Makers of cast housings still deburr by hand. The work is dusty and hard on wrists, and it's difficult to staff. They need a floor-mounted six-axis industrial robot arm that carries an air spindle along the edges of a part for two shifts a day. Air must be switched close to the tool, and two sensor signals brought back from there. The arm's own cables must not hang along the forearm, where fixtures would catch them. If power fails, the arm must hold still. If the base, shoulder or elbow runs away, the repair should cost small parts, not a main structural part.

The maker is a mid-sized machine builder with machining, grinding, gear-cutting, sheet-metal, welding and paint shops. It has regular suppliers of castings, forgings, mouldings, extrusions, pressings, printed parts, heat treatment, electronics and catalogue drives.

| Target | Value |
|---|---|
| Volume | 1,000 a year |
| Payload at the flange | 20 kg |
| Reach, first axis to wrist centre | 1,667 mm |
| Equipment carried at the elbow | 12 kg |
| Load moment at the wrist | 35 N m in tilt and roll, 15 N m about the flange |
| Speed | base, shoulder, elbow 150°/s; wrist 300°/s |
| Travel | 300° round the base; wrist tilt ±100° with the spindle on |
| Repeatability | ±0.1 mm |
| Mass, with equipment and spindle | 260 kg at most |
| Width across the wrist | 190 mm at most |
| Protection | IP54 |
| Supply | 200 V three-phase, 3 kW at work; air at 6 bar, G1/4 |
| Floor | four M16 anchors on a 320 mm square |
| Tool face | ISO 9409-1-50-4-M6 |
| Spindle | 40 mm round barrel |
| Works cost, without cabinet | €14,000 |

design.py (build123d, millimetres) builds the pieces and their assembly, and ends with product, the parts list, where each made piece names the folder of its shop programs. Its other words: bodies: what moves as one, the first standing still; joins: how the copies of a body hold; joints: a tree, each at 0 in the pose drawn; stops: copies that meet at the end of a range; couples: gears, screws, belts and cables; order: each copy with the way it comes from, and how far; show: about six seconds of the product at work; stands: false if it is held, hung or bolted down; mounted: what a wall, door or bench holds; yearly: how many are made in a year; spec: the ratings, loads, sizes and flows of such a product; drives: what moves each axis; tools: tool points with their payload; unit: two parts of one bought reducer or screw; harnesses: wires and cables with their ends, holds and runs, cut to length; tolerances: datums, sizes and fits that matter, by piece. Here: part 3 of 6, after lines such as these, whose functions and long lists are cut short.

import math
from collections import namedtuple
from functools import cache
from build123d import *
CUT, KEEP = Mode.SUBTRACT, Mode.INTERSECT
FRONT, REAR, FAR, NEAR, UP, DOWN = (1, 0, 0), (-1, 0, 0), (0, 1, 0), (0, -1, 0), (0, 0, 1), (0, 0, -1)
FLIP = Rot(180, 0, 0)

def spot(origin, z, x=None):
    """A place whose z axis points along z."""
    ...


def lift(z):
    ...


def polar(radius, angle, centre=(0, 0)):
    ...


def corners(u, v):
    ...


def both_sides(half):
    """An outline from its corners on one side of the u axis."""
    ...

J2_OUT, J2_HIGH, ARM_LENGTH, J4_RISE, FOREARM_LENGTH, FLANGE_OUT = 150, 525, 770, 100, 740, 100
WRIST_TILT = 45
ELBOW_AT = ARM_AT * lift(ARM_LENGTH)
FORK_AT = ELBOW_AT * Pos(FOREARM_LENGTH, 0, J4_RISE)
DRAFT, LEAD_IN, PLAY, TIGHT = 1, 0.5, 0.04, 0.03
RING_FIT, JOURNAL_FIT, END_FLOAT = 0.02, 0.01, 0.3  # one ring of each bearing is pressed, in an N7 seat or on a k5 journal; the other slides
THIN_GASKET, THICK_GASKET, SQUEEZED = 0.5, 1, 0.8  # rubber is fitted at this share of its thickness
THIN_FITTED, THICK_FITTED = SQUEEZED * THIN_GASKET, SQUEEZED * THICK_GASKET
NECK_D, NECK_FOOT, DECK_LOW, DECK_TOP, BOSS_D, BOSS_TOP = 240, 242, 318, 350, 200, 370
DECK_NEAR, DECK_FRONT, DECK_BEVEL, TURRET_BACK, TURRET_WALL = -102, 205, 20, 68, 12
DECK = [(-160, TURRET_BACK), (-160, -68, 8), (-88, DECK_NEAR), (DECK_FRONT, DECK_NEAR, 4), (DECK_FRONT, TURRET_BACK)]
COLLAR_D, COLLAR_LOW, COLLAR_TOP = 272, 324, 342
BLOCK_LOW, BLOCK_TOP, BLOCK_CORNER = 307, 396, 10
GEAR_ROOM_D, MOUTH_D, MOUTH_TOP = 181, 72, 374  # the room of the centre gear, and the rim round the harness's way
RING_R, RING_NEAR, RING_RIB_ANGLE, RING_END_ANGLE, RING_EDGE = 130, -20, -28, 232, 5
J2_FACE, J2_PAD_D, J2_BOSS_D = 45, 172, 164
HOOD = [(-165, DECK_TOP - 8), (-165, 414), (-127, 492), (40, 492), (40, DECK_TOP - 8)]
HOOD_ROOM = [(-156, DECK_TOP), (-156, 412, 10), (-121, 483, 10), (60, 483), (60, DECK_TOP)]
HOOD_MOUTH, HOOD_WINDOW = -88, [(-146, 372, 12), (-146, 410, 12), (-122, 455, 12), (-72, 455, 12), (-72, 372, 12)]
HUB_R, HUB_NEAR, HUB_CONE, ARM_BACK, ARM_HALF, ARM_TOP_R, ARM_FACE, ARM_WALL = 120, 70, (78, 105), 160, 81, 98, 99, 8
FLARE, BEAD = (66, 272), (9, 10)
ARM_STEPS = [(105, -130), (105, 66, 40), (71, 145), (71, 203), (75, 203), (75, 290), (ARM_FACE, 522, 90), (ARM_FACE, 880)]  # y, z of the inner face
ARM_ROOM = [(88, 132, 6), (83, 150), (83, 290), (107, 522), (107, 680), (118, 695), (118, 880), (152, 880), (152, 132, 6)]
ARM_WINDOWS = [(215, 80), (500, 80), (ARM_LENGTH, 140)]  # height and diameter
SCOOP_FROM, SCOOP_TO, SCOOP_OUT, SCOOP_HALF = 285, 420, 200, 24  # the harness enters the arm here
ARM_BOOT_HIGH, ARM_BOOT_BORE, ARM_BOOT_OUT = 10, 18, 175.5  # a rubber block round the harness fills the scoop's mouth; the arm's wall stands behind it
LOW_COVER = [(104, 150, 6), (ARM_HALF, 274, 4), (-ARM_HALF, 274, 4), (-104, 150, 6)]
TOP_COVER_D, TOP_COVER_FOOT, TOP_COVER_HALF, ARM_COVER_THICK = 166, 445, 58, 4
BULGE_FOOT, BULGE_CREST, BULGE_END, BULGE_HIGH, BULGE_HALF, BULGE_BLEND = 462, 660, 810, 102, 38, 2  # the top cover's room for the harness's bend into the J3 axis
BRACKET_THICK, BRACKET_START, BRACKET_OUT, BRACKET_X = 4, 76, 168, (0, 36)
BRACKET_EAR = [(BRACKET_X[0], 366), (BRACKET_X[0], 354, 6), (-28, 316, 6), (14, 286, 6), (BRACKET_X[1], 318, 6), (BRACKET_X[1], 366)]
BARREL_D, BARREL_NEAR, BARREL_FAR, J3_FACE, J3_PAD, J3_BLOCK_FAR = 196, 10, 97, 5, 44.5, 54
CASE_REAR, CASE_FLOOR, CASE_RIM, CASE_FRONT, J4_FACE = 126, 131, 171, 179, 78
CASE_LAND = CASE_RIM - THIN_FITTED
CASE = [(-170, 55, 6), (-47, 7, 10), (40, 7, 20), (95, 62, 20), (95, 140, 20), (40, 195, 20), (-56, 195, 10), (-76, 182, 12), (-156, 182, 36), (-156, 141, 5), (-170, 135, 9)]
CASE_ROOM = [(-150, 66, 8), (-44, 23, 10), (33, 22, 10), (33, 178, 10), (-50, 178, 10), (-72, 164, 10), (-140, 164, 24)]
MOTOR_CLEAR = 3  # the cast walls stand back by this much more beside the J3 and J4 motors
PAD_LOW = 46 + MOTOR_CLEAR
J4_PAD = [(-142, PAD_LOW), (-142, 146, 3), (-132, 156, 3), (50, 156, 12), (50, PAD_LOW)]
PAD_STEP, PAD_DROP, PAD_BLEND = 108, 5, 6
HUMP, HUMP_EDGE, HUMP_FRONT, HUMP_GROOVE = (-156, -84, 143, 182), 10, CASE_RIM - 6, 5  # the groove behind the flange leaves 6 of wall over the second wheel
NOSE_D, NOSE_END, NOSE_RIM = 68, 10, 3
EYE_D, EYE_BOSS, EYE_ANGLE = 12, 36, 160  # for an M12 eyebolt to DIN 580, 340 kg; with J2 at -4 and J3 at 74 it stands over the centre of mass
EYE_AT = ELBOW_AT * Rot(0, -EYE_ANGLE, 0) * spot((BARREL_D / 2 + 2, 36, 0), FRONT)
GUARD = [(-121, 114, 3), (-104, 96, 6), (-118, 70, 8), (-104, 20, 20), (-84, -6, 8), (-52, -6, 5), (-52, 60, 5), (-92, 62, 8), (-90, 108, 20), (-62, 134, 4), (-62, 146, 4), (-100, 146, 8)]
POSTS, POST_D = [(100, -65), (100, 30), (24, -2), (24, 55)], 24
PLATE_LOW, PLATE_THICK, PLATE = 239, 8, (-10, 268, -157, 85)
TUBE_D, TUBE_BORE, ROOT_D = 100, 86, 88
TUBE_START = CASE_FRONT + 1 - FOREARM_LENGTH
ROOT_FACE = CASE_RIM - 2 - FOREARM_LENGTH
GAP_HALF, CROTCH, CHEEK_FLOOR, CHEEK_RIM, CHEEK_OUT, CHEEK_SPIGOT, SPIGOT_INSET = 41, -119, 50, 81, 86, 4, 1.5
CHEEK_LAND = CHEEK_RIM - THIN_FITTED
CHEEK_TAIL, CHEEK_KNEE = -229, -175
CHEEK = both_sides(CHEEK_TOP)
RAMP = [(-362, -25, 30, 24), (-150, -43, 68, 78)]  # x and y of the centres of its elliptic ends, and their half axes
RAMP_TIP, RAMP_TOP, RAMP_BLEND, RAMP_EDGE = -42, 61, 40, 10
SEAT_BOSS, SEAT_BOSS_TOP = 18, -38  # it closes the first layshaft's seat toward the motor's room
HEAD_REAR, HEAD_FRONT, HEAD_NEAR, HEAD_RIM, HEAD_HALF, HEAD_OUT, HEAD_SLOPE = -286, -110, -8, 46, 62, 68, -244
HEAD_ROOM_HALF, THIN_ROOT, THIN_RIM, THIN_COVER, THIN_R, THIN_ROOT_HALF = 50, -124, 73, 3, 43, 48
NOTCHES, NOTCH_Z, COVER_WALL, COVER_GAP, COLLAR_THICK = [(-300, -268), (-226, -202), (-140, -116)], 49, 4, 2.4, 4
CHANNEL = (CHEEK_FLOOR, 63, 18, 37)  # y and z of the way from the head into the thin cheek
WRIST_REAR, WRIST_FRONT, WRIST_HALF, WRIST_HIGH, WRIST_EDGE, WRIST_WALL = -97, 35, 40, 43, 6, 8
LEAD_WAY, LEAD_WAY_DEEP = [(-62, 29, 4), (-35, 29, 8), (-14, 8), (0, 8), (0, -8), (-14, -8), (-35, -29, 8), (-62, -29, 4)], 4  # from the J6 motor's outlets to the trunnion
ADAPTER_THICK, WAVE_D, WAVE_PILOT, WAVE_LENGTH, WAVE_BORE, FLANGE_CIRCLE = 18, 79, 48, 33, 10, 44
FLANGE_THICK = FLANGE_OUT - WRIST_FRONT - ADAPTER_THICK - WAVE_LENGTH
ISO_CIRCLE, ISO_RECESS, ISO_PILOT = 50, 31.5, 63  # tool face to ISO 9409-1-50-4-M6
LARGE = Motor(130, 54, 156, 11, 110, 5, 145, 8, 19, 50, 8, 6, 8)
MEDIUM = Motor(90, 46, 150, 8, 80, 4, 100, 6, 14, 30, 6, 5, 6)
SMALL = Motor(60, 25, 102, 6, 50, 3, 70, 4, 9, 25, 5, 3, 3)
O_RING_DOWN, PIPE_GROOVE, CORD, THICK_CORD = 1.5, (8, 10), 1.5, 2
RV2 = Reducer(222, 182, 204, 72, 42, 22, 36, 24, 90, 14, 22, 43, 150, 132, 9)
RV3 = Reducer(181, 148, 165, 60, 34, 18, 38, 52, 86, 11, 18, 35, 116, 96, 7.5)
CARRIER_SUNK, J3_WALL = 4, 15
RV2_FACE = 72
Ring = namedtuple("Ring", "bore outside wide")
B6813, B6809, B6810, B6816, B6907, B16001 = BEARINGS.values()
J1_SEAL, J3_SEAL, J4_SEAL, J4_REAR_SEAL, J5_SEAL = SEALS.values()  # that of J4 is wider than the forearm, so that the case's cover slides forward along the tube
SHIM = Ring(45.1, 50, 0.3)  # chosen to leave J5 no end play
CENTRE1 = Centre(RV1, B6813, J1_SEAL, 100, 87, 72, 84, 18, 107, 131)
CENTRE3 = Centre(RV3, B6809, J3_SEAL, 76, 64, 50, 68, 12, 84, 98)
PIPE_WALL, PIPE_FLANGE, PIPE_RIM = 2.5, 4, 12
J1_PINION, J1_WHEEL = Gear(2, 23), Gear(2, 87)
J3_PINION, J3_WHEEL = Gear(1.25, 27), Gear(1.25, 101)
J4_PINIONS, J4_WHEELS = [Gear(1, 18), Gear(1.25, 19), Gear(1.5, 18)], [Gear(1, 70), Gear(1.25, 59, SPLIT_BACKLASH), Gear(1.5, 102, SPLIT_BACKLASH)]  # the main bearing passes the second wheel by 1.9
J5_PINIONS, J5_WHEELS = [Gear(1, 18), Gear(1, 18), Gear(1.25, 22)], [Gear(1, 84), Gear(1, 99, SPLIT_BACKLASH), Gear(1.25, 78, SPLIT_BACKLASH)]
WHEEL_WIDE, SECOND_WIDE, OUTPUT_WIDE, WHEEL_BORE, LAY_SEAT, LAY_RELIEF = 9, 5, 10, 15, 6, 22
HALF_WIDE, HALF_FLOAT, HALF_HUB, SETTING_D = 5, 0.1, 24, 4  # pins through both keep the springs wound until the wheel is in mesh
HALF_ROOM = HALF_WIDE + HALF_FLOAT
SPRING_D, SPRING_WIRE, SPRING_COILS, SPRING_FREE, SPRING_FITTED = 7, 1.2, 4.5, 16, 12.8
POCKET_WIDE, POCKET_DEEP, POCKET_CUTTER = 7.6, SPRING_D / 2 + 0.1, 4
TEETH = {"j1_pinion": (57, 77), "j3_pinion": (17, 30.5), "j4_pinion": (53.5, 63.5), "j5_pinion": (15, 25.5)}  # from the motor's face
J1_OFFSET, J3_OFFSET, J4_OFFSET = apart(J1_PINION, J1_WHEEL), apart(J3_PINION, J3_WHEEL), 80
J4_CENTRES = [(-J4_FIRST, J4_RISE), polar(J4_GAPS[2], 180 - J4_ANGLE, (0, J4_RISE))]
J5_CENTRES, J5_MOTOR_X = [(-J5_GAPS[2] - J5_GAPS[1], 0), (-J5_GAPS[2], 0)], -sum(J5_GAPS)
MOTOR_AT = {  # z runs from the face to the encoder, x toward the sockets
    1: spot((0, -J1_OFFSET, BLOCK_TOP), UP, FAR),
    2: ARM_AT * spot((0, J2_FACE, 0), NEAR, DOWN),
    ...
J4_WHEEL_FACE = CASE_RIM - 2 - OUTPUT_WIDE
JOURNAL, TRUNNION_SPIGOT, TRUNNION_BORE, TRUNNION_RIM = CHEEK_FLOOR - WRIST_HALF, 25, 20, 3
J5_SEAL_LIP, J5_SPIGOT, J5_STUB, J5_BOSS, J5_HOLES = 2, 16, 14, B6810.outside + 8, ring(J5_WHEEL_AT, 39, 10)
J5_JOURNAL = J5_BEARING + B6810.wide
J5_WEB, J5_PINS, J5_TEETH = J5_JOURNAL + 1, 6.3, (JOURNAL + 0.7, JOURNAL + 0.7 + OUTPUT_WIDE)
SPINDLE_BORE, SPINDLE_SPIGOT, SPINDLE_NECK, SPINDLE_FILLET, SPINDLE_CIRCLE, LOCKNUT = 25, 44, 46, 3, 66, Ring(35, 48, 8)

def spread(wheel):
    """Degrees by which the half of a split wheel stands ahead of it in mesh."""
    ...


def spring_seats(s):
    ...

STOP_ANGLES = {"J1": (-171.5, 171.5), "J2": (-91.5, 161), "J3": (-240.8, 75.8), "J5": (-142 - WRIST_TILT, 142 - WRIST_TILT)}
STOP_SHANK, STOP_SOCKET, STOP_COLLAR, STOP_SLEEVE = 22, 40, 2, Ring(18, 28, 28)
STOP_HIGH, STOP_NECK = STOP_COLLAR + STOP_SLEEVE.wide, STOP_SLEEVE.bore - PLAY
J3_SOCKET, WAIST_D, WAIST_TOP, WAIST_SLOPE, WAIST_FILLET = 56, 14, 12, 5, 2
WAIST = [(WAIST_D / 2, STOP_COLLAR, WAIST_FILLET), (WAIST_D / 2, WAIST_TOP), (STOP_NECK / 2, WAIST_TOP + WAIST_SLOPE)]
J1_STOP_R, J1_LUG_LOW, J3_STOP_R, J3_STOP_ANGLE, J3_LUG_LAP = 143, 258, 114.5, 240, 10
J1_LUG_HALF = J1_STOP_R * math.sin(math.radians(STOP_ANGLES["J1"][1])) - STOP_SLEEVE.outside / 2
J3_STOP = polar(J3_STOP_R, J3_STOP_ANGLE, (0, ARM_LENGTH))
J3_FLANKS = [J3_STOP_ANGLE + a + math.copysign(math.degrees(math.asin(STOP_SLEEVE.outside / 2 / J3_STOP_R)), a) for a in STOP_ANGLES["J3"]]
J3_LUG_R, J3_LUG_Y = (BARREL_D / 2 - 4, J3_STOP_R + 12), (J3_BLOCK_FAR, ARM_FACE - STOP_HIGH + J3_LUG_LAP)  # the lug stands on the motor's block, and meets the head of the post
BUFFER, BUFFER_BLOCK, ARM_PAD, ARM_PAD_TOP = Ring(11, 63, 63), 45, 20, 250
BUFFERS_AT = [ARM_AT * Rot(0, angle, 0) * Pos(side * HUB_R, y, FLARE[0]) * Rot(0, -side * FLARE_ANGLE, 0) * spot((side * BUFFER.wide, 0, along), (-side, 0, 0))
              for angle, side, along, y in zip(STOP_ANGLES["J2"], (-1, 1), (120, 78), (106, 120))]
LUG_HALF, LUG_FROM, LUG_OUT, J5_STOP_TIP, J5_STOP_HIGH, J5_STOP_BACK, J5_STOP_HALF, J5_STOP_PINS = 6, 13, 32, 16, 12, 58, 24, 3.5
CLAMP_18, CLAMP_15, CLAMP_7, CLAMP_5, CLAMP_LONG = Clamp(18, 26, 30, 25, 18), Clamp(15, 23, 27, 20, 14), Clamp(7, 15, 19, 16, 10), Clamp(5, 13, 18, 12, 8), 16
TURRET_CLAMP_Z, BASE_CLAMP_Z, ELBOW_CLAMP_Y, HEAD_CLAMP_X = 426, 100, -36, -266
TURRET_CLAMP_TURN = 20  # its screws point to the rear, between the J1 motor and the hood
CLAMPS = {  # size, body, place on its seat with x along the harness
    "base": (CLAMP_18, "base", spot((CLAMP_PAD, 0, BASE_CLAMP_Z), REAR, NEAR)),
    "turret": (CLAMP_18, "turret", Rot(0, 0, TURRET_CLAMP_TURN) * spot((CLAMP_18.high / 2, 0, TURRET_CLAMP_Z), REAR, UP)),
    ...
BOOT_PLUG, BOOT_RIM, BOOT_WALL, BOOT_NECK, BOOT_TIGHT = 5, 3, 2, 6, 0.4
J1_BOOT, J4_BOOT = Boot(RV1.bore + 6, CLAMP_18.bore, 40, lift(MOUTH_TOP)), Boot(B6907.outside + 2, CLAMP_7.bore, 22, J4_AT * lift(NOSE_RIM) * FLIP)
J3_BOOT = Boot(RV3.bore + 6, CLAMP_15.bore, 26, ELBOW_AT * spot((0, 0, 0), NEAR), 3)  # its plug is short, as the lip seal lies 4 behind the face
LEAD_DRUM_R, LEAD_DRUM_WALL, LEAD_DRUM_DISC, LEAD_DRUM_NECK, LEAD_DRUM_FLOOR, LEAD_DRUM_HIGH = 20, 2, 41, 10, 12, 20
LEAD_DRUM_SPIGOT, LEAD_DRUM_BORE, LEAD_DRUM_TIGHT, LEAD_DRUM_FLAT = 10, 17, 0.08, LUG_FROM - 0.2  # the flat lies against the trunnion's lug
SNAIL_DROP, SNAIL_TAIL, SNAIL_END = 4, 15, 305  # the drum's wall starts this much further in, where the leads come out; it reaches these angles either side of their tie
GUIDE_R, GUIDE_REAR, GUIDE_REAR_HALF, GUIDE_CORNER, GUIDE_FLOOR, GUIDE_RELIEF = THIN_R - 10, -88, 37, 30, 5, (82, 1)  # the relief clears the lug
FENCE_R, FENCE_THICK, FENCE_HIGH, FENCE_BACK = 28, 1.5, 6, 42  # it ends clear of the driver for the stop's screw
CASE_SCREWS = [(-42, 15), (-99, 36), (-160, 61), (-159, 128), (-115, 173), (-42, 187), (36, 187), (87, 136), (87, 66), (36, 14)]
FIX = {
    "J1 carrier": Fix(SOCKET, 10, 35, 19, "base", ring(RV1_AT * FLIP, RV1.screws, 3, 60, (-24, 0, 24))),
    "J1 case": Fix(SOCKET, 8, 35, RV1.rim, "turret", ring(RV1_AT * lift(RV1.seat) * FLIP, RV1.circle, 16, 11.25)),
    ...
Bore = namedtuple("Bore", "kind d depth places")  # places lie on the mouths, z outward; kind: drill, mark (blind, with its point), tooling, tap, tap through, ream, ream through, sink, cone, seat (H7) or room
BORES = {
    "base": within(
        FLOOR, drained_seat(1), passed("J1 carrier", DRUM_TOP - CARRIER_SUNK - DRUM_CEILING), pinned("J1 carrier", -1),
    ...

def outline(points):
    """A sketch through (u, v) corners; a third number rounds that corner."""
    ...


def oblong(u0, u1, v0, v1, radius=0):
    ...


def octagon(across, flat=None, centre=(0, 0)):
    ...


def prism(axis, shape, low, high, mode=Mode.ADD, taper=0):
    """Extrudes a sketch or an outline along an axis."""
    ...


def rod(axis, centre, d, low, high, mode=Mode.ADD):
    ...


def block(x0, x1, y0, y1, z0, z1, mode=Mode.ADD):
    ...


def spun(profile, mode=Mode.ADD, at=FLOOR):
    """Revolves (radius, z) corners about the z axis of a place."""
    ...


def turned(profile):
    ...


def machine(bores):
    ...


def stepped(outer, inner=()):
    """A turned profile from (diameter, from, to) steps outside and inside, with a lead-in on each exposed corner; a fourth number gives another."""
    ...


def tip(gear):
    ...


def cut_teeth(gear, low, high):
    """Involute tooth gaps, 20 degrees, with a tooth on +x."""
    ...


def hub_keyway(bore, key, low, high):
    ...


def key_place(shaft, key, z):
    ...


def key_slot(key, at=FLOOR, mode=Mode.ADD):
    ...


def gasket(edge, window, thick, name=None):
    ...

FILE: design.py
# ---------------------------------------------------------------- turret
@cache
def turret_casting():
    j2, wall_y = (J2_OUT, J2_HIGH), TURRET_BACK - TURRET_WALL
    rib_out, rib_in = polar(RING_R, RING_RIB_ANGLE, j2), polar(RING_R - TURRET_WALL, RING_RIB_ANGLE, j2)
    with BuildPart() as shroud:
        rod("y", j2, 2 * RING_R, RING_NEAR, TURRET_BACK)
        rod("y", j2, 2 * (RING_R - TURRET_WALL), RING_NEAR, wall_y, CUT)
        fillet(shroud.edges().group_by(Axis.Y)[0].sort_by(SortBy.RADIUS)[0], RING_EDGE)
        prism("y", [j2, polar(2 * RING_R, RING_END_ANGLE, j2), polar(2 * RING_R, RING_RIB_ANGLE, j2)], RING_NEAR, wall_y, CUT)
        prism("y", [polar(RING_R - 6, a, j2) for a in (148, 165, 180, 195, 212)], RING_NEAR + 16, wall_y)
    with BuildPart() as rib:
        prism("y", [rib_out, rib_in, (DECK_FRONT - 14, DECK_TOP, 10), (DECK_FRONT - 24, DECK_TOP), (DECK_FRONT - 24, DECK_TOP - 1), (DECK_FRONT, DECK_TOP)], DECK_NEAR, TURRET_BACK)
        prism("x", [(DECK_NEAR + 4, DECK_TOP), (RING_NEAR, rib_out[1] - 4), (RING_NEAR, J2_HIGH), (TURRET_BACK, J2_HIGH), (TURRET_BACK, DECK_TOP)], 0, 2 * J2_OUT, KEEP)
    with BuildPart() as hood:
        prism("y", HOOD, 0, TURRET_BACK)
        fillet(hood.edges().filter_by(Axis.X).group_by(Axis.Z)[-1].sort_by(Axis.Y)[0], 4)
        prism("y", HOOD_ROOM, 9, wall_y, CUT)
        prism("y", oblong(HOOD_MOUTH, 60, DECK_TOP, HOOD_ROOM[2][1]), 0, 9, CUT)
        prism("y", HOOD_WINDOW, wall_y, TURRET_BACK, CUT)
        rod("y", j2, 2 * RING_R - 4, 0, TURRET_BACK, CUT)
    with BuildPart() as blend:
        spun([(0, DECK_LOW), (BOSS_D / 2 + 10, DECK_LOW), (BOSS_D / 2 + 10, DECK_TOP), (BOSS_D / 2, DECK_TOP, 8), (BOSS_D / 2, DECK_TOP + 10), (0, DECK_TOP + 10)])
        prism("z", DECK, DECK_LOW, BOSS_TOP, KEEP)
    with BuildPart() as deck:
        prism("z", DECK, DECK_LOW, DECK_TOP)
        fillet(deck.edges().group_by(Axis.Z)[-1].filter_by_position(Axis.X, DECK[0][0], DECK[2][0]), 4)
    with BuildPart() as p:
        spun([(0, COLLAR_LOW), (COLLAR_D / 2, COLLAR_LOW, 2), (COLLAR_D / 2, COLLAR_TOP, 4), (0, COLLAR_TOP)])
        block(0, COLLAR_D, -COLLAR_D, 0, COLLAR_LOW, COLLAR_TOP, KEEP)
        rod("z", (0, 0), NECK_D, NECK_FOOT, DECK_LOW)
        add(deck.part)
        prism("y", [(DECK_FRONT, DECK_TOP), (DECK_FRONT - DECK_BEVEL, DECK_LOW), (DECK_FRONT, DECK_LOW)], DECK_NEAR, TURRET_BACK, CUT)
        spun([(0, DECK_LOW), (BOSS_D / 2, DECK_LOW), (BOSS_D / 2, BOSS_TOP, 4), (0, BOSS_TOP)])
        add(blend.part)
        prism("z", [(x, y - J1_OFFSET, BLOCK_CORNER) for x, y in corners(LARGE.frame / 2, LARGE.frame / 2)], BLOCK_LOW, BLOCK_TOP)
        prism("y", [(30, DECK_TOP), (30, J2_HIGH - 20), rib_out, (DECK_FRONT, DECK_TOP)], wall_y, TURRET_BACK)
        add([shroud.part, rib.part, hood.part])
        prism("x", [(wall_y - 7, DECK_TOP), (wall_y, DECK_TOP, 6), (wall_y, DECK_TOP + 7), (wall_y + 2, DECK_TOP - 2)], BOSS_D / 2 - 20, DECK_FRONT - 8)
        rod("y", j2, J2_PAD_D, J2_FACE, wall_y)
        rod("y", j2, J2_BOSS_D, TURRET_BACK, RV2_FACE + CARRIER_SUNK)
        # the J1 stop lug, the blocks for the J2 buffers, the seats of the harness clamp and the boot, and the room for the pinion
        flank = [(NECK_D / 2 - 6, J1_LUG_HALF + 16), (J1_STOP_R - 13, J1_LUG_HALF, 10), (J1_STOP_R + 8, J1_LUG_HALF, 3)]
        prism("z", both_sides(flank), J1_LUG_LOW, DECK_LOW)
        for at in BUFFERS_AT:
            half = BUFFER.outside / 2
            extrude(at * outline([(wall_y - at.position.Y, half), (half, half, 25), (half, -half, 25), (wall_y - at.position.Y, -half)]), BUFFER_BLOCK, dir=-at.z_axis.direction)
            spun(oblong(0, half + 3, 0, BUFFER.wide), CUT, at)
        near, far = sorted((tuple((CLAMPS["turret"][2] * Pos(0, side * (CLAMP_18.span / 2 + 6))).position)[:2] for side in (1, -1)), reverse=True)
        prism("z", [near, polar(16, TURRET_CLAMP_TURN, near), (34, wall_y), (far[0], wall_y), far], TURRET_CLAMP_Z - 9, TURRET_CLAMP_Z + 9)
        rod("z", (0, 0), MOUTH_D, BOSS_TOP, MOUTH_TOP)
        rod("z", (0, -J1_OFFSET), LARGE.pilot - 10, BLOCK_LOW + 9, BLOCK_TOP, CUT)
    return p.part


def make_turret():
    with BuildPart() as p:
        add(turret_casting())
        machine(BORES["turret"])
    return p.part


def make_cable_bracket():
    t, top = BRACKET_THICK, BRACKET_EAR[0][1]
    with BuildPart() as p:
        prism("x", [(BRACKET_START, BOSS_TOP), (BRACKET_OUT - t, BOSS_TOP, t), (BRACKET_OUT - t, top - 1), (BRACKET_OUT, top - 1), (BRACKET_OUT, BOSS_TOP + t, 2 * t), (BRACKET_START, BOSS_TOP + t)], *BRACKET_X)
        prism("y", BRACKET_EAR, BRACKET_OUT - t, BRACKET_OUT)
        machine(BORES["cable_bracket"])
    return p.part


# ---------------------------------------------------------------- lower arm
def arm_outline(inset=0):
    side = [(HUB_R - inset, 0), (HUB_R - inset, FLARE[0], 80), (ARM_HALF - inset, FLARE[1], 80), (ARM_HALF - inset, ARM_LENGTH)]
    with BuildSketch() as s:
        add(outline(side + [(-u, *rest) for u, *rest in side[::-1]]))
        Circle(HUB_R - inset)
        with Locations((0, ARM_LENGTH)):
            Circle(ARM_TOP_R - inset)
        if not inset:
            with Locations((ARM_HALF, FLARE[1])):
                Rectangle(*BEAD)
    return s.sketch


@cache
def arm_skin():
    with BuildPart() as p:
        prism("y", arm_outline(), HUB_NEAR, ARM_BACK)
        draft(p.faces().filter_by(Plane.XZ, reverse=True), Plane.XZ.offset(-ARM_BACK), DRAFT)
        prism("x", ARM_STEPS + [(0, ARM_STEPS[-1][1]), (0, ARM_STEPS[0][1])], -RING_R, RING_R, CUT)
    return p.part


@cache
def arm_hollow():
    with BuildPart() as hollow:
        prism("y", arm_outline(ARM_WALL + 1), HUB_NEAR, ARM_BACK - ARM_WALL)
        fillet(hollow.edges().group_by(Axis.Y)[-1], 4)
        prism("x", ARM_ROOM, -RING_R, RING_R, KEEP)
        for side in (1, -1):  # the pads behind the J2 buffers' marks, and the stop post's boss
            prism("y", [(side * RING_R, FLARE[0]), (side * (HUB_R - ARM_PAD), FLARE[0]), (side * (ARM_HALF - ARM_PAD + 4), ARM_PAD_TOP, 10), (side * RING_R, ARM_PAD_TOP + 60)], HUB_NEAR, ARM_BACK, CUT)
        rod("y", J3_STOP, 2 * STOP_SHANK, ARM_FACE, ARM_BACK, CUT)
        prism("x", [(ARM_BACK, SCOOP_FROM - 1), (SCOOP_OUT - 7, SCOOP_FROM - 1), (SCOOP_OUT - 7, SCOOP_FROM + 38, 50), (ARM_BACK - 12, SCOOP_TO + 10),
                    (ARM_BACK - 12, SCOOP_FROM + ARM_BOOT_HIGH), (ARM_BACK, SCOOP_FROM + ARM_BOOT_HIGH)], 7 - SCOOP_HALF, SCOOP_HALF - 7)
        for z, d in ARM_WINDOWS:
            rod("y", (0, z), d, ARM_BACK - ARM_WALL - 1, ARM_BACK)
        rod("y", (0, ARM_LENGTH), RV3.bore + 2 * PIPE_RIM - 4, ARM_FACE, ARM_BACK)
    return hollow.part


@cache
def arm_casting():
    with BuildPart() as p:
        add(arm_skin())
        spun([(0, HUB_NEAR), (RING_R, HUB_NEAR), (RING_R, HUB_CONE[0]), (HUB_R - 2, HUB_CONE[1] + 4), (0, HUB_CONE[1] + 4)], at=spot((0, 0, 0), FAR, DOWN))
        prism("x", [(ARM_BACK, SCOOP_FROM), (SCOOP_OUT, SCOOP_FROM), (SCOOP_OUT, SCOOP_FROM + 40, 60), (ARM_BACK, SCOOP_TO)], -SCOOP_HALF, SCOOP_HALF)
        add(arm_hollow(), mode=CUT)
        rod("y", (0, 0), RV2.pilot - 16, HUB_NEAR, RV2_FACE + RV2.high + 4, CUT)
    return p.part


def make_lower_arm():
    with BuildPart() as p:
        add(arm_casting())
        machine(BORES["lower_arm"])
    return p.part


def make_low_cover():
    with BuildPart() as p:
        prism("z", LOW_COVER, 0, ARM_COVER_THICK)
        machine(BORES["low_cover"])
    return p.part


def bulge(wall=0):
    """The outside of the top cover's bulge, or with a wall the room inside it."""
    high, lean = BULGE_HIGH - wall, BULGE_HIGH * math.tan(math.radians(4))
    with BuildPart() as p:
        prism("x", [(BULGE_FOOT + 2.2 * wall, 0), (BULGE_CREST + 0.25 * wall, high, 120 - wall), (BULGE_END - lean - wall, high, 75 - wall), (BULGE_END - wall, 0)], -BULGE_HALF, BULGE_HALF)
        prism("y", [(wall - BULGE_HALF, 0), (BULGE_HALF - wall, 0), (BULGE_HALF - lean - wall, BULGE_HIGH + 1), (lean + wall - BULGE_HALF, BULGE_HIGH + 1)], BULGE_FOOT, BULGE_END, KEEP)
        sides = p.faces().sort_by(Axis.X)
        fillet((sides[0].edges() + sides[-1].edges()).filter_by_position(Axis.Z, 1, BULGE_HIGH), 14 - wall)
    return p.part


def top_cover_edge():
    with BuildSketch() as s:
        add(outline(oblong(-TOP_COVER_HALF, TOP_COVER_HALF, TOP_COVER_FOOT, ARM_LENGTH, 12)))
        with Locations((0, ARM_LENGTH)):
            Circle(TOP_COVER_D / 2)
    return s.sketch


def top_cover_body():
    with BuildPart() as p:
        with BuildSketch():
            add(top_cover_edge())
        extrude(amount=ARM_COVER_THICK, taper=2)
        add(bulge())
    return p.part


def top_cover_casting():
    with BuildPart() as p:
        add(top_cover_body())
        add(bulge(ARM_COVER_THICK), mode=CUT)
        for level, radius in ((ARM_COVER_THICK, BULGE_BLEND), (0, BULGE_BLEND + ARM_COVER_THICK)):
            flange = p.faces().filter_by(Plane.XY).filter_by_position(Axis.Z, level - 0.1, level + 0.1).sort_by(SortBy.AREA)[-1]
            fillet(flange.inner_wires()[0].edges(), radius)
    return p.part


def make_low_gasket():
    z, d = ARM_WINDOWS[0]
    with BuildSketch() as window, Locations((0, z)):
        Circle(d / 2)
    return gasket(LOW_COVER, window.sketch, THICK_GASKET, "low_gasket")


def make_top_gasket():
    """Its opening joins the arm's two upper windows, as the harness passes from one to the other."""
    (low, d), (high, _) = ARM_WINDOWS[1:]
    with BuildSketch() as window:
        add(outline(oblong(-d / 2, d / 2, low, high)))
        for z, across in ARM_WINDOWS[1:]:
            with Locations((0, z)):
                Circle(across / 2)
    return gasket(top_cover_edge(), window.sketch, THICK_GASKET, "top_gasket")


def make_top_cover():
    with BuildPart() as p:
        add(top_cover_casting())
        machine(BORES["top_cover"])
    return p.part


# ---------------------------------------------------------------- elbow
def case_room():
    with BuildSketch() as s:
        add(outline(CASE_ROOM))
        for centre, wheel in zip([*J4_CENTRES, (0, J4_RISE)], J4_WHEELS):
            with Locations(centre):
                Circle(tip(wheel) / 2 + 3)
    return s.sketch


@cache
def elbow_casting():
    j4, motor = (0, J4_RISE), (-J4_OFFSET, J4_RISE)
    with BuildPart() as hump:
        prism("x", oblong(HUMP[0], 0, J4_RISE, HUMP[3], 36), CASE_REAR, HUMP_FRONT)
        fillet(hump.edges().filter_by(Axis.X, reverse=True), HUMP_EDGE)
    with BuildPart() as hump_edges:
        block(CASE_REAR - 1, HUMP_FRONT, HUMP[0] - 1, *HUMP[1:3], HUMP[3] + 1)
        add(hump.part, mode=CUT)
        prism("x", oblong(HUMP[0] + HUMP_GROOVE, 0, J4_RISE, HUMP[3] - HUMP_GROOVE, 36 - HUMP_GROOVE), HUMP_FRONT - HUMP_EDGE, HUMP_FRONT, CUT)
        rod("x", CASE_SCREWS[4], 14, HUMP_FRONT - HUMP_EDGE, HUMP_FRONT, CUT)
    with BuildPart() as pad:
        side, top = J4_PAD[0][0], J4_PAD[2][1]
        prism("x", J4_PAD, J4_FACE, CASE_FLOOR - 1)
        prism("y", [(PAD_STEP, top + 2), (PAD_STEP + 2, top - PAD_DROP, 3), (CASE_REAR, top - PAD_DROP, PAD_BLEND), (CASE_REAR, top + 2)], side, HUMP[1], CUT)
        prism("z", [(CASE_REAR - PAD_BLEND - 1, side), (CASE_REAR, side, PAD_BLEND), (CASE_REAR, side - PAD_BLEND - 1), (CASE_FLOOR - 1, side + 1)], 58, 136)
    with BuildPart() as gears:
        prism("x", case_room(), CASE_FLOOR, CASE_RIM)
        block(CASE_FLOOR, CASE_FLOOR + MOTOR_CLEAR, CASE[0][0], J3_FACE + 8, 0, PAD_LOW + 5, CUT)
    with BuildPart() as p:
        prism("x", CASE, CASE_REAR, CASE_LAND)
        fillet(p.edges().group_by(Axis.X)[0], 5)
        add(hump_edges.part, mode=CUT)
        block(CASE_REAR, CASE_REAR + MOTOR_CLEAR, CASE[0][0], J3_FACE + 3, 0, PAD_LOW, CUT)
        add(pad.part)
        rod("x", j4, NOSE_D, NOSE_RIM, J4_FACE)
        block(NOSE_RIM, J4_FACE, -NOSE_D, MOTOR_CLEAR - 1 - NOSE_D / 2, PAD_LOW, J4_RISE + NOSE_D, CUT)
        spun([(0, 0), (33, 0, 2), (33, BARREL_NEAR), (BARREL_D / 2, BARREL_NEAR, 4), (BARREL_D / 2, BARREL_FAR), (0, BARREL_FAR)], at=spot((0, 0, 0), FAR))
        prism("y", oblong(J3_OFFSET - MEDIUM.frame / 2, CASE_FLOOR - 3, -MEDIUM.frame / 2, MEDIUM.frame / 2 + 8, 8), J3_FACE + 3, J3_BLOCK_FAR)
        prism("y", oblong(J3_OFFSET - J3_PAD, J3_OFFSET + J3_PAD, -J3_PAD, J3_PAD, 20), J3_FACE, J3_FACE + 3)
        rod("x", j4, J4_BOOT.bore + 6, -BARREL_D / 2, NOSE_RIM, CUT)  # the way in for the rear bearing and the boot
        # the J3 stop lug, the eyebolt's boss, the lug for the harness clamp and the posts for the plate
        prism("y", [polar(r, J3_FLANKS[0]) for r in J3_LUG_R] + [polar(r, J3_FLANKS[1]) for r in J3_LUG_R[::-1]], *J3_LUG_Y)
        spun(stepped([(EYE_BOSS, -8, 0, 1)]), at=ELBOW_AT.inverse() * EYE_AT)
        prism("y", oblong(-20, 20, CLAMP_15.high / 2, 28, 3), ELBOW_CLAMP_Y - 9, ELBOW_CLAMP_Y + 9)
        prism("y", oblong(-14, 14, 25, 37, 3), ELBOW_CLAMP_Y - 6, BARREL_NEAR)  # clear of the J3 boot's rim
        for post in POSTS:
            rod("z", post, POST_D, 85, PLATE_LOW)
        # the rooms for the gears and the spindle
        add(gears.part, mode=CUT)
        rod("x", j4, B6816.outside + 16, CASE_FLOOR, CASE_FLOOR + B6816.wide)
        spun([(0, NOSE_END), (23, NOSE_END), (23, J4_FACE + 8), (45, CASE_REAR - 10, 10), (45, CASE_RIM), (0, CASE_RIM)], CUT, spot((0, *j4), FRONT))
        spun([(0, J4_FACE), (34, J4_FACE), (34, J4_FACE + 28, 6), (12, J4_FACE + 43), (12, CASE_FLOOR), (0, CASE_FLOOR)], CUT, spot((0, *motor), FRONT))
        rod("y", (J3_OFFSET, 0), 52, J3_FACE, 45, CUT)
    return p.part


def make_elbow_housing():
    with BuildPart() as p:
        add(elbow_casting())
        machine(BORES["elbow_housing"])
    return p.part


def make_cable_guard():
    with BuildPart() as p:
        prism("z", GUARD, 0, BARREL_NEAR)
        machine(BORES["cable_guard"])
    return p.part


def make_case_cover():
    with BuildPart() as p:
        prism("z", CASE, 0, CASE_FRONT - CASE_RIM)
        machine(BORES["case_cover"])
    return p.part


def make_case_gasket():
    return gasket(CASE, case_room(), THIN_GASKET, "case_gasket")


# ---------------------------------------------------------------- forearm and wrist
def ramp():
    """The cone that leads from the tube to the thick cheek, with flats on top, below and at its side."""
    (rear, *_), (front, *_), inner = *RAMP, HEAD_NEAR + 4
    with BuildPart() as p:
        for x, y, wide, high in RAMP:
            with BuildSketch(Plane.YZ.offset(x)), Locations((y, 0)):
                Ellipse(wide, high)
        loft()
        block(rear, front, -2 * TUBE_D, TUBE_D, -RAMP_TOP, RAMP_TOP, KEEP)
        fillet(p.faces().filter_by(Plane.XY).edges().filter_by(GeomType.LINE, reverse=True), RAMP_BLEND)
        slope = (-CHEEK_LAND - RAMP_TIP) / (CHEEK_TAIL - rear)
        prism("z", [(rear, inner), (rear, RAMP_TIP), (front, RAMP_TIP + slope * (front - rear)), (front, inner)], -TUBE_D, TUBE_D, KEEP)
        side = p.faces().filter_by(GeomType.PLANE).sort_by(Axis.Y)[0]
        fillet(side.edges().filter_by(GeomType.LINE, reverse=True), RAMP_EDGE)
        block(rear, front, -2 * TUBE_D, -CHEEK_LAND, -TUBE_D, TUBE_D, CUT)
    return p.part


def gear_room(inset=0):
    with BuildSketch() as s:
        for centre, wheel in zip([*J5_CENTRES, (0, 0)], J5_WHEELS):
            with Locations(centre):
                Circle(tip(wheel) / 2 + 2.5 - inset)
        add(outline([(0, 44 - inset), (-176, 44 - inset, 12), (-218 + inset, 14 - inset / 2, 8), (-218 + inset, inset / 2 - 14, 8), (-176, inset - 44, 12), (0, inset - 44)]))
    return s.sketch


def thin_cheek(inset=0, root=THIN_ROOT, radius=0):
    with BuildSketch() as s:
        Circle(THIN_R - inset)
        add(outline([(0, THIN_R - inset), (root, THIN_ROOT_HALF - inset, radius), (root, inset - THIN_ROOT_HALF, radius), (0, inset - THIN_R)]))
    return s.sketch


HEAD_ROOM_END = THIN_ROOT - 6
HEAD_ROOM = oblong(HEAD_REAR + 10, HEAD_ROOM_END, -HEAD_ROOM_HALF, HEAD_ROOM_HALF, 8)


@cache
def forearm_casting():
    with BuildPart() as land:
        prism("y", [(THIN_ROOT, THIN_ROOT_HALF + 1), (-6, THIN_R + 1.2), (-6, -THIN_R - 1.2), (THIN_ROOT, -THIN_ROOT_HALF - 1)], GAP_HALF, THIN_RIM)
        block(HEAD_FRONT, 0, GAP_HALF, CHEEK_FLOOR + 2, -HEAD_HALF, HEAD_HALF, CUT)
    with BuildPart() as p:
        rod("x", (0, 0), TUBE_D, TUBE_START, CROTCH)
        spun(stepped([(ROOT_D, ROOT_FACE, TUBE_START + 2, 1)]), at=spot((0, 0, 0), FRONT))
        add(ramp())
        prism("y", CHEEK, -CHEEK_LAND, -GAP_HALF)
        prism("y", both_sides([(CROTCH, RAMP_TOP), (CHEEK_KNEE + 1, RAMP_TOP, 10), (CHEEK_KNEE - 25, 44)]), -CHEEK_LAND, 0)
        prism("y", oblong(HEAD_REAR, HEAD_FRONT, -HEAD_HALF, HEAD_HALF, 6), HEAD_NEAR, HEAD_RIM)
        prism("z", oblong(-165, HEAD_FRONT - 4, HEAD_NEAR - 10, HEAD_NEAR + 4, 5), -HEAD_HALF - 1, HEAD_HALF + 1)
        block(HEAD_REAR - 1, THIN_ROOT, HEAD_RIM, TUBE_D, -HEAD_HALF, HEAD_HALF, CUT)
        prism("y", thin_cheek(), GAP_HALF, THIN_RIM)
        add(land.part)
        # rooms for the harness, the motor and the gears
        spun([(0, ROOT_FACE), (16, ROOT_FACE), (16, ROOT_FACE + 28, 4), (TUBE_BORE / 2, ROOT_FACE + 28, 6), (TUBE_BORE / 2, J5_MOTOR_X - 30), (0, J5_MOTOR_X - 30)], CUT, spot((0, 0, 0), FRONT))
        prism("y", HEAD_ROOM, 2, HEAD_RIM, CUT)
        prism("y", oblong(J5_MOTOR_X - 45, HEAD_ROOM_END, -42, 42, 8), -GAP_HALF - 3, 4, CUT)
        prism("y", octagon(SMALL.frame, SMALL.frame - 8, (J5_MOTOR_X, 0)), -GAP_HALF - 3, -GAP_HALF)
        prism("y", oblong(J5_CENTRES[0][0] - SEAT_BOSS, HEAD_FRONT, -SEAT_BOSS, SEAT_BOSS, 10), -CHEEK_FLOOR, SEAT_BOSS_TOP)
        prism("y", oblong(HEAD_CLAMP_X - 9, HEAD_CLAMP_X + 9, -18, 18, 3), -TUBE_BORE / 2 - 2, -CLAMP_7.high / 2)
        prism("y", gear_room(), -CHEEK_RIM, -CHEEK_FLOOR, CUT)
        rod("y", (0, 0), tip(J5_WHEELS[2]) + 5, -CHEEK_FLOOR, 2 - CHEEK_FLOOR, CUT)
        rod("y", (0, 0), J5_BOSS, 1 - WRIST_HALF - J5_JOURNAL, -GAP_HALF)
        for angle in range(45, 360, 90):  # bosses that keep the motor's threads blind
            rod("y", polar(SMALL.circle / 2, angle, (J5_MOTOR_X, 0)), 12, -CHEEK_FLOOR - 4, -CHEEK_FLOOR)
        prism("y", thin_cheek(9, HEAD_FRONT, 8), CHEEK_FLOOR, THIN_RIM, CUT)
        prism("x", oblong(*CHANNEL, 3), THIN_ROOT, HEAD_FRONT + 10, CUT)
    return p.part


def make_forearm():
    with BuildPart() as p:
        add(forearm_casting())
        machine(BORES["forearm"])
        spun([(0, 0), (SMALL.pilot / 2 + LEAD_IN, 0), (SMALL.pilot / 2 - LEAD_IN, -2 * LEAD_IN), (0, -2 * LEAD_IN)], CUT, FORK_AT.inverse() * MOTOR_AT[5])  # lead-in for the motor's O-ring
    return p.part


def make_gear_cover():
    with BuildPart() as p:
        prism("z", CHEEK, 0, CHEEK_OUT - CHEEK_RIM)
        prism("z", gear_room(SPIGOT_INSET), -CHEEK_SPIGOT, 0)
        machine(BORES["gear_cover"])
    return p.part


def make_gear_gasket():
    return gasket(CHEEK, gear_room(1), THIN_GASKET, "gear_gasket")


def motor_cover_body(wall=0):
    """The cover's outside, or with a wall the room inside it."""
    high, slope, thin = HEAD_OUT - HEAD_RIM, HEAD_SLOPE - HEAD_REAR, 0.8 * wall
    with BuildPart() as p:
        prism("z", oblong(HEAD_REAR + wall, THIN_ROOT - COVER_GAP - wall, wall - HEAD_HALF, HEAD_HALF - wall, 6), 0, high - wall, taper=2)
        prism("y", [(HEAD_REAR, 5 - wall), (HEAD_REAR + slope, high - wall), (HEAD_REAR, high)], -HEAD_HALF, HEAD_HALF, CUT)
        for x0, x1 in NOTCHES:
            for side in (1, -1):
                notch = oblong(x0 - thin, x1 + thin, side * (NOTCH_Z - thin), side * (HEAD_HALF + 12), 4 + thin)
                extrude(Plane.XY.offset(high) * outline(notch), high - COVER_WALL + wall, dir=DOWN, taper=2, mode=CUT)
    return p.part


def harness_notch():
    high = CHANNEL[1] - HEAD_RIM - THICK_FITTED
    return [(1 - CHANNEL[2], 0), (-CHANNEL[2], high, 3), (-CHANNEL[3], high, 3), (-1 - CHANNEL[3], 0)]


def motor_cover_room():
    with BuildPart() as p:
        add(motor_cover_body(COVER_WALL))
        prism("x", harness_notch(), THIN_ROOT - 10, THIN_ROOT)
    return p.part


def make_motor_cover():
    with BuildPart() as p:
        add(motor_cover_body())
        add(motor_cover_room(), mode=CUT)
        machine(BORES["motor_cover"])
    return p.part


def make_head_gasket():
    return gasket(oblong(HEAD_REAR, THIN_ROOT, -HEAD_HALF, HEAD_HALF, 6), HEAD_ROOM, THICK_GASKET, "head_gasket")


def make_foam_collar():
    """Seals the harness's way from the motor cover into the thin cheek."""
    return gasket(oblong(HEAD_RIM + THICK_GASKET, HEAD_OUT, 2 - THIN_ROOT_HALF, THIN_ROOT_HALF - 2, 2), oblong(CHANNEL[0] + 1, *CHANNEL[1:], 3), COLLAR_THICK)


def make_cheek_gasket():
    return gasket(thin_cheek(radius=3), thin_cheek(9, HEAD_FRONT, 8), THICK_GASKET, "cheek_gasket")


def make_cheek_cover():
    with BuildPart() as p:
        prism("z", thin_cheek(radius=3), 0, THIN_COVER)
        machine(BORES["cheek_cover"])
    return p.part


def make_j5_stop():
    flank = [tuple((Rot(0, 0, STOP_ANGLES["J5"][1] + WRIST_TILT) * Pos(r, LUG_HALF)).position)[:2] for r in (LUG_FROM, LUG_OUT + 4)]
    side = flank + [(16 - J5_STOP_BACK, J5_STOP_HALF, 3), (-J5_STOP_BACK, J5_STOP_HALF, 3)]
    with BuildPart() as p:
        prism("z", both_sides(side), 0, J5_STOP_HIGH)
        rod("z", (0, 0), 2 * J5_STOP_TIP, 0, J5_STOP_HIGH, CUT)
        machine(BORES["j5_stop"])
    return p.part


def guide_floor():
    with BuildSketch() as s:
        Circle(GUIDE_R)
        add(outline([(0, GUIDE_R), (GUIDE_REAR, GUIDE_REAR_HALF, GUIDE_CORNER), (GUIDE_REAR, -FENCE_R, GUIDE_CORNER), (0, -FENCE_R)]))
        fillet(s.vertices().sort_by_distance((-FENCE_R / 2, -FENCE_R, 0))[0], 8)
    return s.sketch


def guide_fence():
    r = FENCE_R - FENCE_THICK / 2
    with BuildSketch() as s:
        SlotArc(Edge.make_three_point_arc((0, -r), (r, 0), (0, r)), FENCE_THICK)
        SlotCenterPoint((-FENCE_BACK / 2, -r), (0, -r), FENCE_THICK)
    return s.sketch


def make_lead_guide():
    """It keeps the loop off the lug and the stop, and is greased where the leads slide."""
    with BuildPart() as p:
        prism("z", guide_floor(), 0, GUIDE_FLOOR)
        prism("z", guide_fence(), GUIDE_FLOOR, GUIDE_FLOOR + FENCE_HIGH)
        machine(BORES["lead_guide"])
    return p.part

@cache
def wrist_casting():
    with BuildPart() as p:
        block(WRIST_REAR, WRIST_FRONT, -WRIST_HALF, WRIST_HALF, -WRIST_HIGH, WRIST_HIGH)
        fillet(p.edges().filter_by_position(Axis.X, WRIST_REAR, 0), WRIST_EDGE)
        prism("x", oblong(WRIST_WALL - WRIST_HALF, WRIST_HALF - WRIST_WALL, WRIST_WALL - WRIST_HIGH, WRIST_HIGH - WRIST_WALL, 6), WRIST_REAR + WRIST_WALL, WRIST_FRONT - 20, CUT)
        prism("x", oblong(-32, 32, -32, 32, 6), WRIST_FRONT - 20, WRIST_FRONT, CUT)
        prism("y", LEAD_WAY, 0, WRIST_HALF - WRIST_WALL + LEAD_WAY_DEEP, CUT)
    return p.part


def make_wrist_body():
    with BuildPart() as p:
        add(wrist_casting())
        machine(BORES["wrist_body"])
    return p.part


def make_j6_adapter():
    """A dowel and a diamond pin place it on the wrist body, on a film of flange sealant."""
    with BuildPart() as p:
        with BuildSketch():
            RectangleRounded(2 * WRIST_HALF, 2 * WRIST_HIGH, WRIST_EDGE)
            with Locations((0, WRIST_HIGH + 6), (0, -WRIST_HIGH - 6)):
                Circle(9, mode=CUT)
        extrude(amount=ADAPTER_THICK)
        machine(BORES["j6_adapter"])
    return p.part


# ---------------------------------------------------------------- turned pieces and gears
def pipe_profile(c):
    d = c.reducer.bore
    return stepped([(d + 2 * PIPE_RIM, -PIPE_FLANGE, 0), (d - PLAY, 0, c.pipe)], [(d - 2 * PIPE_WALL, -PIPE_FLANGE, c.pipe, 1)])


def pipe_groove(c):
    return c.reducer.bore - 2 * SQUEEZED * CORD


def wheel_profile(gear, bore, wide):
    return stepped([(tip(gear), 0, wide, 0)], [(bore, 0, wide)])


def second_profile(gear):
    return stepped([(tip(gear), -SECOND_WIDE, 0, 0), (HALF_HUB - PLAY, 0, HALF_ROOM, 0.3)], [(WHEEL_BORE, -SECOND_WIDE, HALF_ROOM)])


def half_profile(s):
    return stepped([(tip(s.gear), 0, HALF_WIDE, 0)], [(s.bore, 0, HALF_WIDE, 0.3)])


def spindle_profile():
    collar, end, track, shank = J4_WHEEL_FACE - HALF_ROOM, J4_WHEEL_FACE + OUTPUT_WIDE + 5, NOSE_END + B6907.wide + 2, J4_REAR_SEAL.bore + 2
    points = stepped([(B6907.bore, 0, track), (J4_REAR_SEAL.bore, track, track + 10, 1), (shank, track + 10, CASE_FLOOR), (B6816.bore + JOURNAL_FIT, CASE_FLOOR, CASE_FLOOR + B6816.wide),
                      (86, CASE_FLOOR + B6816.wide, collar), (B6816.bore - PLAY, collar, J4_WHEEL_FACE, 0.3), (SPINDLE_SPIGOT - PLAY, J4_WHEEL_FACE, end)], [(SPINDLE_BORE, 0, end, 1)])
    k = points.index((shank / 2, CASE_FLOOR))
    points[k:k + 1] = [(shank / 2, J4_FACE), (SPINDLE_NECK / 2, J4_FACE + 26), (SPINDLE_NECK / 2, CASE_FLOOR, SPINDLE_FILLET)]  # 71 MPa in the neck at the peak torque of J3
    return points


def centre_profile(gear, c, web):
    return stepped([(tip(gear), 0, c.wide, 0)], [(tip(gear) - 28, 0, c.wide - web), (c.spigot, c.wide - web, c.wide)])


def layshaft_profile(s):
    b, top = B16001, s.length - END_FLOAT - B16001.wide
    before, after = (WHEEL_BORE + TIGHT, WHEEL_BORE) if s.wheel < s.start else (WHEEL_BORE, WHEEL_BORE + TIGHT)
    return stepped([(b.bore, 0, b.wide), (before, b.wide, s.start, 0.3), (tip(s.gear), s.start, s.end, 0), (after, s.end, top, 0.3), (b.bore, top, top + b.wide)])


def lead_drum_profile():
    """Its bore widens to a funnel, in which the leads rise in a spiral."""
    bore, mouth = LEAD_DRUM_BORE / 2, LEAD_DRUM_R - SNAIL_DROP - LEAD_DRUM_WALL - 0.5
    outside = stepped([(TRUNNION_BORE + LEAD_DRUM_TIGHT, -LEAD_DRUM_SPIGOT, 0), (2 * J5_STOP_TIP - 2, 0, LEAD_DRUM_NECK), (LEAD_DRUM_DISC, LEAD_DRUM_NECK, LEAD_DRUM_HIGH, 0.3)])[:-2]
    funnel = [(mouth + 0.3, LEAD_DRUM_HIGH), (mouth, LEAD_DRUM_HIGH - 0.3), (mouth, LEAD_DRUM_FLOOR), (bore + 2.5, LEAD_DRUM_NECK - 0.5), (bore + 2.5, 4), (bore, 0)]
    return outside + funnel + [(bore, LEAD_IN - LEAD_DRUM_SPIGOT), (bore + LEAD_IN, -LEAD_DRUM_SPIGOT)]


def post_profile(socket, waist=None):
    points = stepped([(STOP_SHANK + TIGHT, -socket, 0, 1), (STOP_SHANK + 2, 0, STOP_COLLAR, 0.3), (STOP_NECK, STOP_COLLAR, STOP_HIGH)])
    if waist:
        k = points.index((STOP_NECK / 2, STOP_COLLAR))
        points[k:k + 1] = waist
    return points


J4_PINION_HUB, J4_PINION_NECK, J4_PINION_BORE = 39, 15, 25
LUG_LOW, LUG_TOP = JOURNAL + 1.5, JOURNAL + J5_STOP_HIGH
PROFILES = {
    "j1_pipe": pipe_profile(CENTRE1),
    "j3_pipe": pipe_profile(CENTRE3),
    "j1_centre_gear": centre_profile(J1_WHEEL, CENTRE1, FIX["J1 wheel"].grip),
    "j3_centre_gear": centre_profile(J3_WHEEL, CENTRE3, FIX["J3 wheel"].grip),
    "j1_pinion": stepped([(38, LARGE.collar, TEETH["j1_pinion"][0]), (tip(J1_PINION), *TEETH["j1_pinion"], 0)],
                         [(LARGE.shaft, LARGE.collar, LARGE.reach + 0.5), (27, LARGE.reach + 0.5, TEETH["j1_pinion"][1])]),
    "j3_pinion": stepped([(28, MEDIUM.collar, TEETH["j3_pinion"][0]), (tip(J3_PINION), *TEETH["j3_pinion"], 0)], [(MEDIUM.shaft, MEDIUM.collar, TEETH["j3_pinion"][1])]),
    "j4_pinion": stepped([(24, MEDIUM.collar, J4_PINION_HUB, 0), (J4_PINION_NECK, J4_PINION_HUB, TEETH["j4_pinion"][0]), (tip(J4_PINIONS[0]), *TEETH["j4_pinion"], 0)]),
    "j5_pinion": stepped([(15, SMALL.collar, TEETH["j5_pinion"][0]), (tip(J5_PINIONS[0]), *TEETH["j5_pinion"], 0)], [(SMALL.shaft, SMALL.collar, TEETH["j5_pinion"][1], 0.3)]),
    "j4_output_gear": stepped([(J4_SEAL.bore, J4_WHEEL_FACE - CASE_FRONT, -OUTPUT_WIDE, 1.5), (tip(J4_WHEELS[2]), -OUTPUT_WIDE, 0, 0)],
                              [(ROOT_D + 1, J4_WHEEL_FACE - CASE_FRONT, -OUTPUT_WIDE), (SPINDLE_SPIGOT, -OUTPUT_WIDE, 0)]),
    "j4_spindle": spindle_profile(),
    "j4_second_wheel": second_profile(J4_WHEELS[1]),
    "j5_second_wheel": second_profile(J5_WHEELS[1]),
    "j5_output_gear": stepped([(tip(J5_WHEELS[2]), -OUTPUT_WIDE, 0, 0)], [(J5_BOSS + 5, -OUTPUT_WIDE, J5_WEB - J5_TEETH[1]), (J5_STUB, J5_WEB - J5_TEETH[1], 0)]),
    "j5_hub": stepped([(J5_SPIGOT - PLAY, -4, 0), (B6810.bore + JOURNAL_FIT, 0, J5_JOURNAL, 1), (B6810.bore + 5, J5_JOURNAL, J5_WEB, 0.3), (J5_STUB - PLAY, J5_WEB, J5_TEETH[1] + HALF_ROOM, 0.3)]),
    "trunnion": stepped([(TRUNNION_SPIGOT - PLAY, -4, 0), (B6809.bore + JOURNAL_FIT, 0, JOURNAL + SHIM.wide), (SHIM.outside, JOURNAL + SHIM.wide, LUG_LOW, 0.3), (2 * LUG_OUT, LUG_LOW, LUG_TOP, 0)],
                        [(TRUNNION_BORE, -4, LUG_TOP, 1)]),
    "lead_drum": lead_drum_profile(),
    "tool_flange": stepped([(WAVE_BORE - PLAY, -3, 0), (2 * WRIST_HALF, 0, 7, 1), (ISO_PILOT, 7, FLANGE_THICK)]),
    "stop_post": post_profile(STOP_SOCKET),
    "j3_stop_post": post_profile(J3_SOCKET, WAIST),
}
BORES["j4_pinion"].append(Bore("ream", MEDIUM.shaft, J4_PINION_BORE, [lift(MEDIUM.collar) * FLIP]))


def lathe_piece(name, gear=None, teeth=None, motor=None):
    with BuildPart() as p:
        spun(PROFILES[name])
        machine(BORES.get(name, []))
        if motor:
            hub_keyway(motor.shaft, motor.key, motor.collar, motor.reach + 0.5)
        if gear:
            cut_teeth(gear, *(teeth or TEETH[name]))
    return p.part


def wheel(gear):
    with BuildPart() as p:
        spun(wheel_profile(gear, WHEEL_BORE, WHEEL_WIDE))
        hub_keyway(WHEEL_BORE, 4, 0, WHEEL_WIDE)
        cut_teeth(gear, 0, WHEEL_WIDE)
    return p.part


def pocket_places(s, side):
    """The pockets are as long as a free spring; those of the wheel (1) and of its half (-1) overlap by its fitted length."""
    return [Rot(0, 0, min(side, 0) * spread(s.gear)) * at * Pos(0, side * (SPRING_FREE - SPRING_FITTED) / 2) for at in spring_seats(s)]


def cut_pockets(s, side):
    with BuildSketch() as pocket:
        Rectangle(POCKET_WIDE, SPRING_FREE)
        with GridLocations(0, SPRING_FREE - POCKET_CUTTER, 1, 2):
            SlotCenterToCenter(POCKET_WIDE, POCKET_CUTTER)
    extrude([at * pocket.sketch.face() for at in pocket_places(s, side)], POCKET_DEEP, dir=(0, 0, -side), mode=CUT)


def split_wheel(name, s):
    with BuildPart() as p:
        add(lathe_piece(name))
        if s.bore == HALF_HUB:
            hub_keyway(WHEEL_BORE, 4, -s.wide, HALF_ROOM)
        cut_pockets(s, 1)
        cut_teeth(s.gear, -s.wide, 0)
    return p.part


def wheel_half(name, s):
    with BuildPart() as p:
        spun(half_profile(s))
        machine(BORES[name])
        cut_pockets(s, -1)
        cut_teeth(s.gear, 0, HALF_WIDE)
    return p.part


def make_gear_spring():
    return make_thin_ring(Ring(SPRING_D - 2 * SPRING_WIRE, SPRING_D, SPRING_FITTED))


def layshaft_key(s):
    """The wheel's press fit carries the torque; this short key keeps it from creeping."""
    return key_place(WHEEL_BORE, 4, s.wheel + WHEEL_WIDE / 2)


def layshaft(s):
    with BuildPart() as p:
        spun(layshaft_profile(s))
        key_slot(4, layshaft_key(s), CUT)
        cut_teeth(s.gear, s.start, s.end)
    return p.part


def pipe(name, c):
    with BuildPart() as p:
        add(lathe_piece(name))
        spun(oblong(pipe_groove(c) / 2, c.reducer.bore / 2, *PIPE_GROOVE), CUT)
    return p.part


def boot_sides(b):
    """The corners of a boot's outside and inside, from its plug to its neck."""
    plug, neck, top = (b.bore + BOOT_TIGHT) / 2, b.neck / 2, b.high - BOOT_NECK
    return ([(plug - 1, -b.plug), (plug, 1 - b.plug), (plug, 0), (b.bore / 2 + 2, 0), (b.bore / 2 + 2, BOOT_RIM, 1), (plug - 1, BOOT_RIM, 1), (neck + BOOT_WALL, top + 1, 1), (neck + BOOT_WALL, b.high)],
            [(plug - BOOT_RIM, -b.plug), (plug - BOOT_RIM, BOOT_RIM - 1, 1), (neck, top, 2), (neck, b.high)])


def make_j1_boot():
    outside, inside = boot_sides(J1_BOOT)
    return turned(outside + inside[::-1])


def make_j4_boot():
    outside, inside = boot_sides(J4_BOOT)
    return turned(outside + inside[::-1])


def make_j3_boot():
    outside, inside = boot_sides(J3_BOOT)
    return turned(outside + inside[::-1])
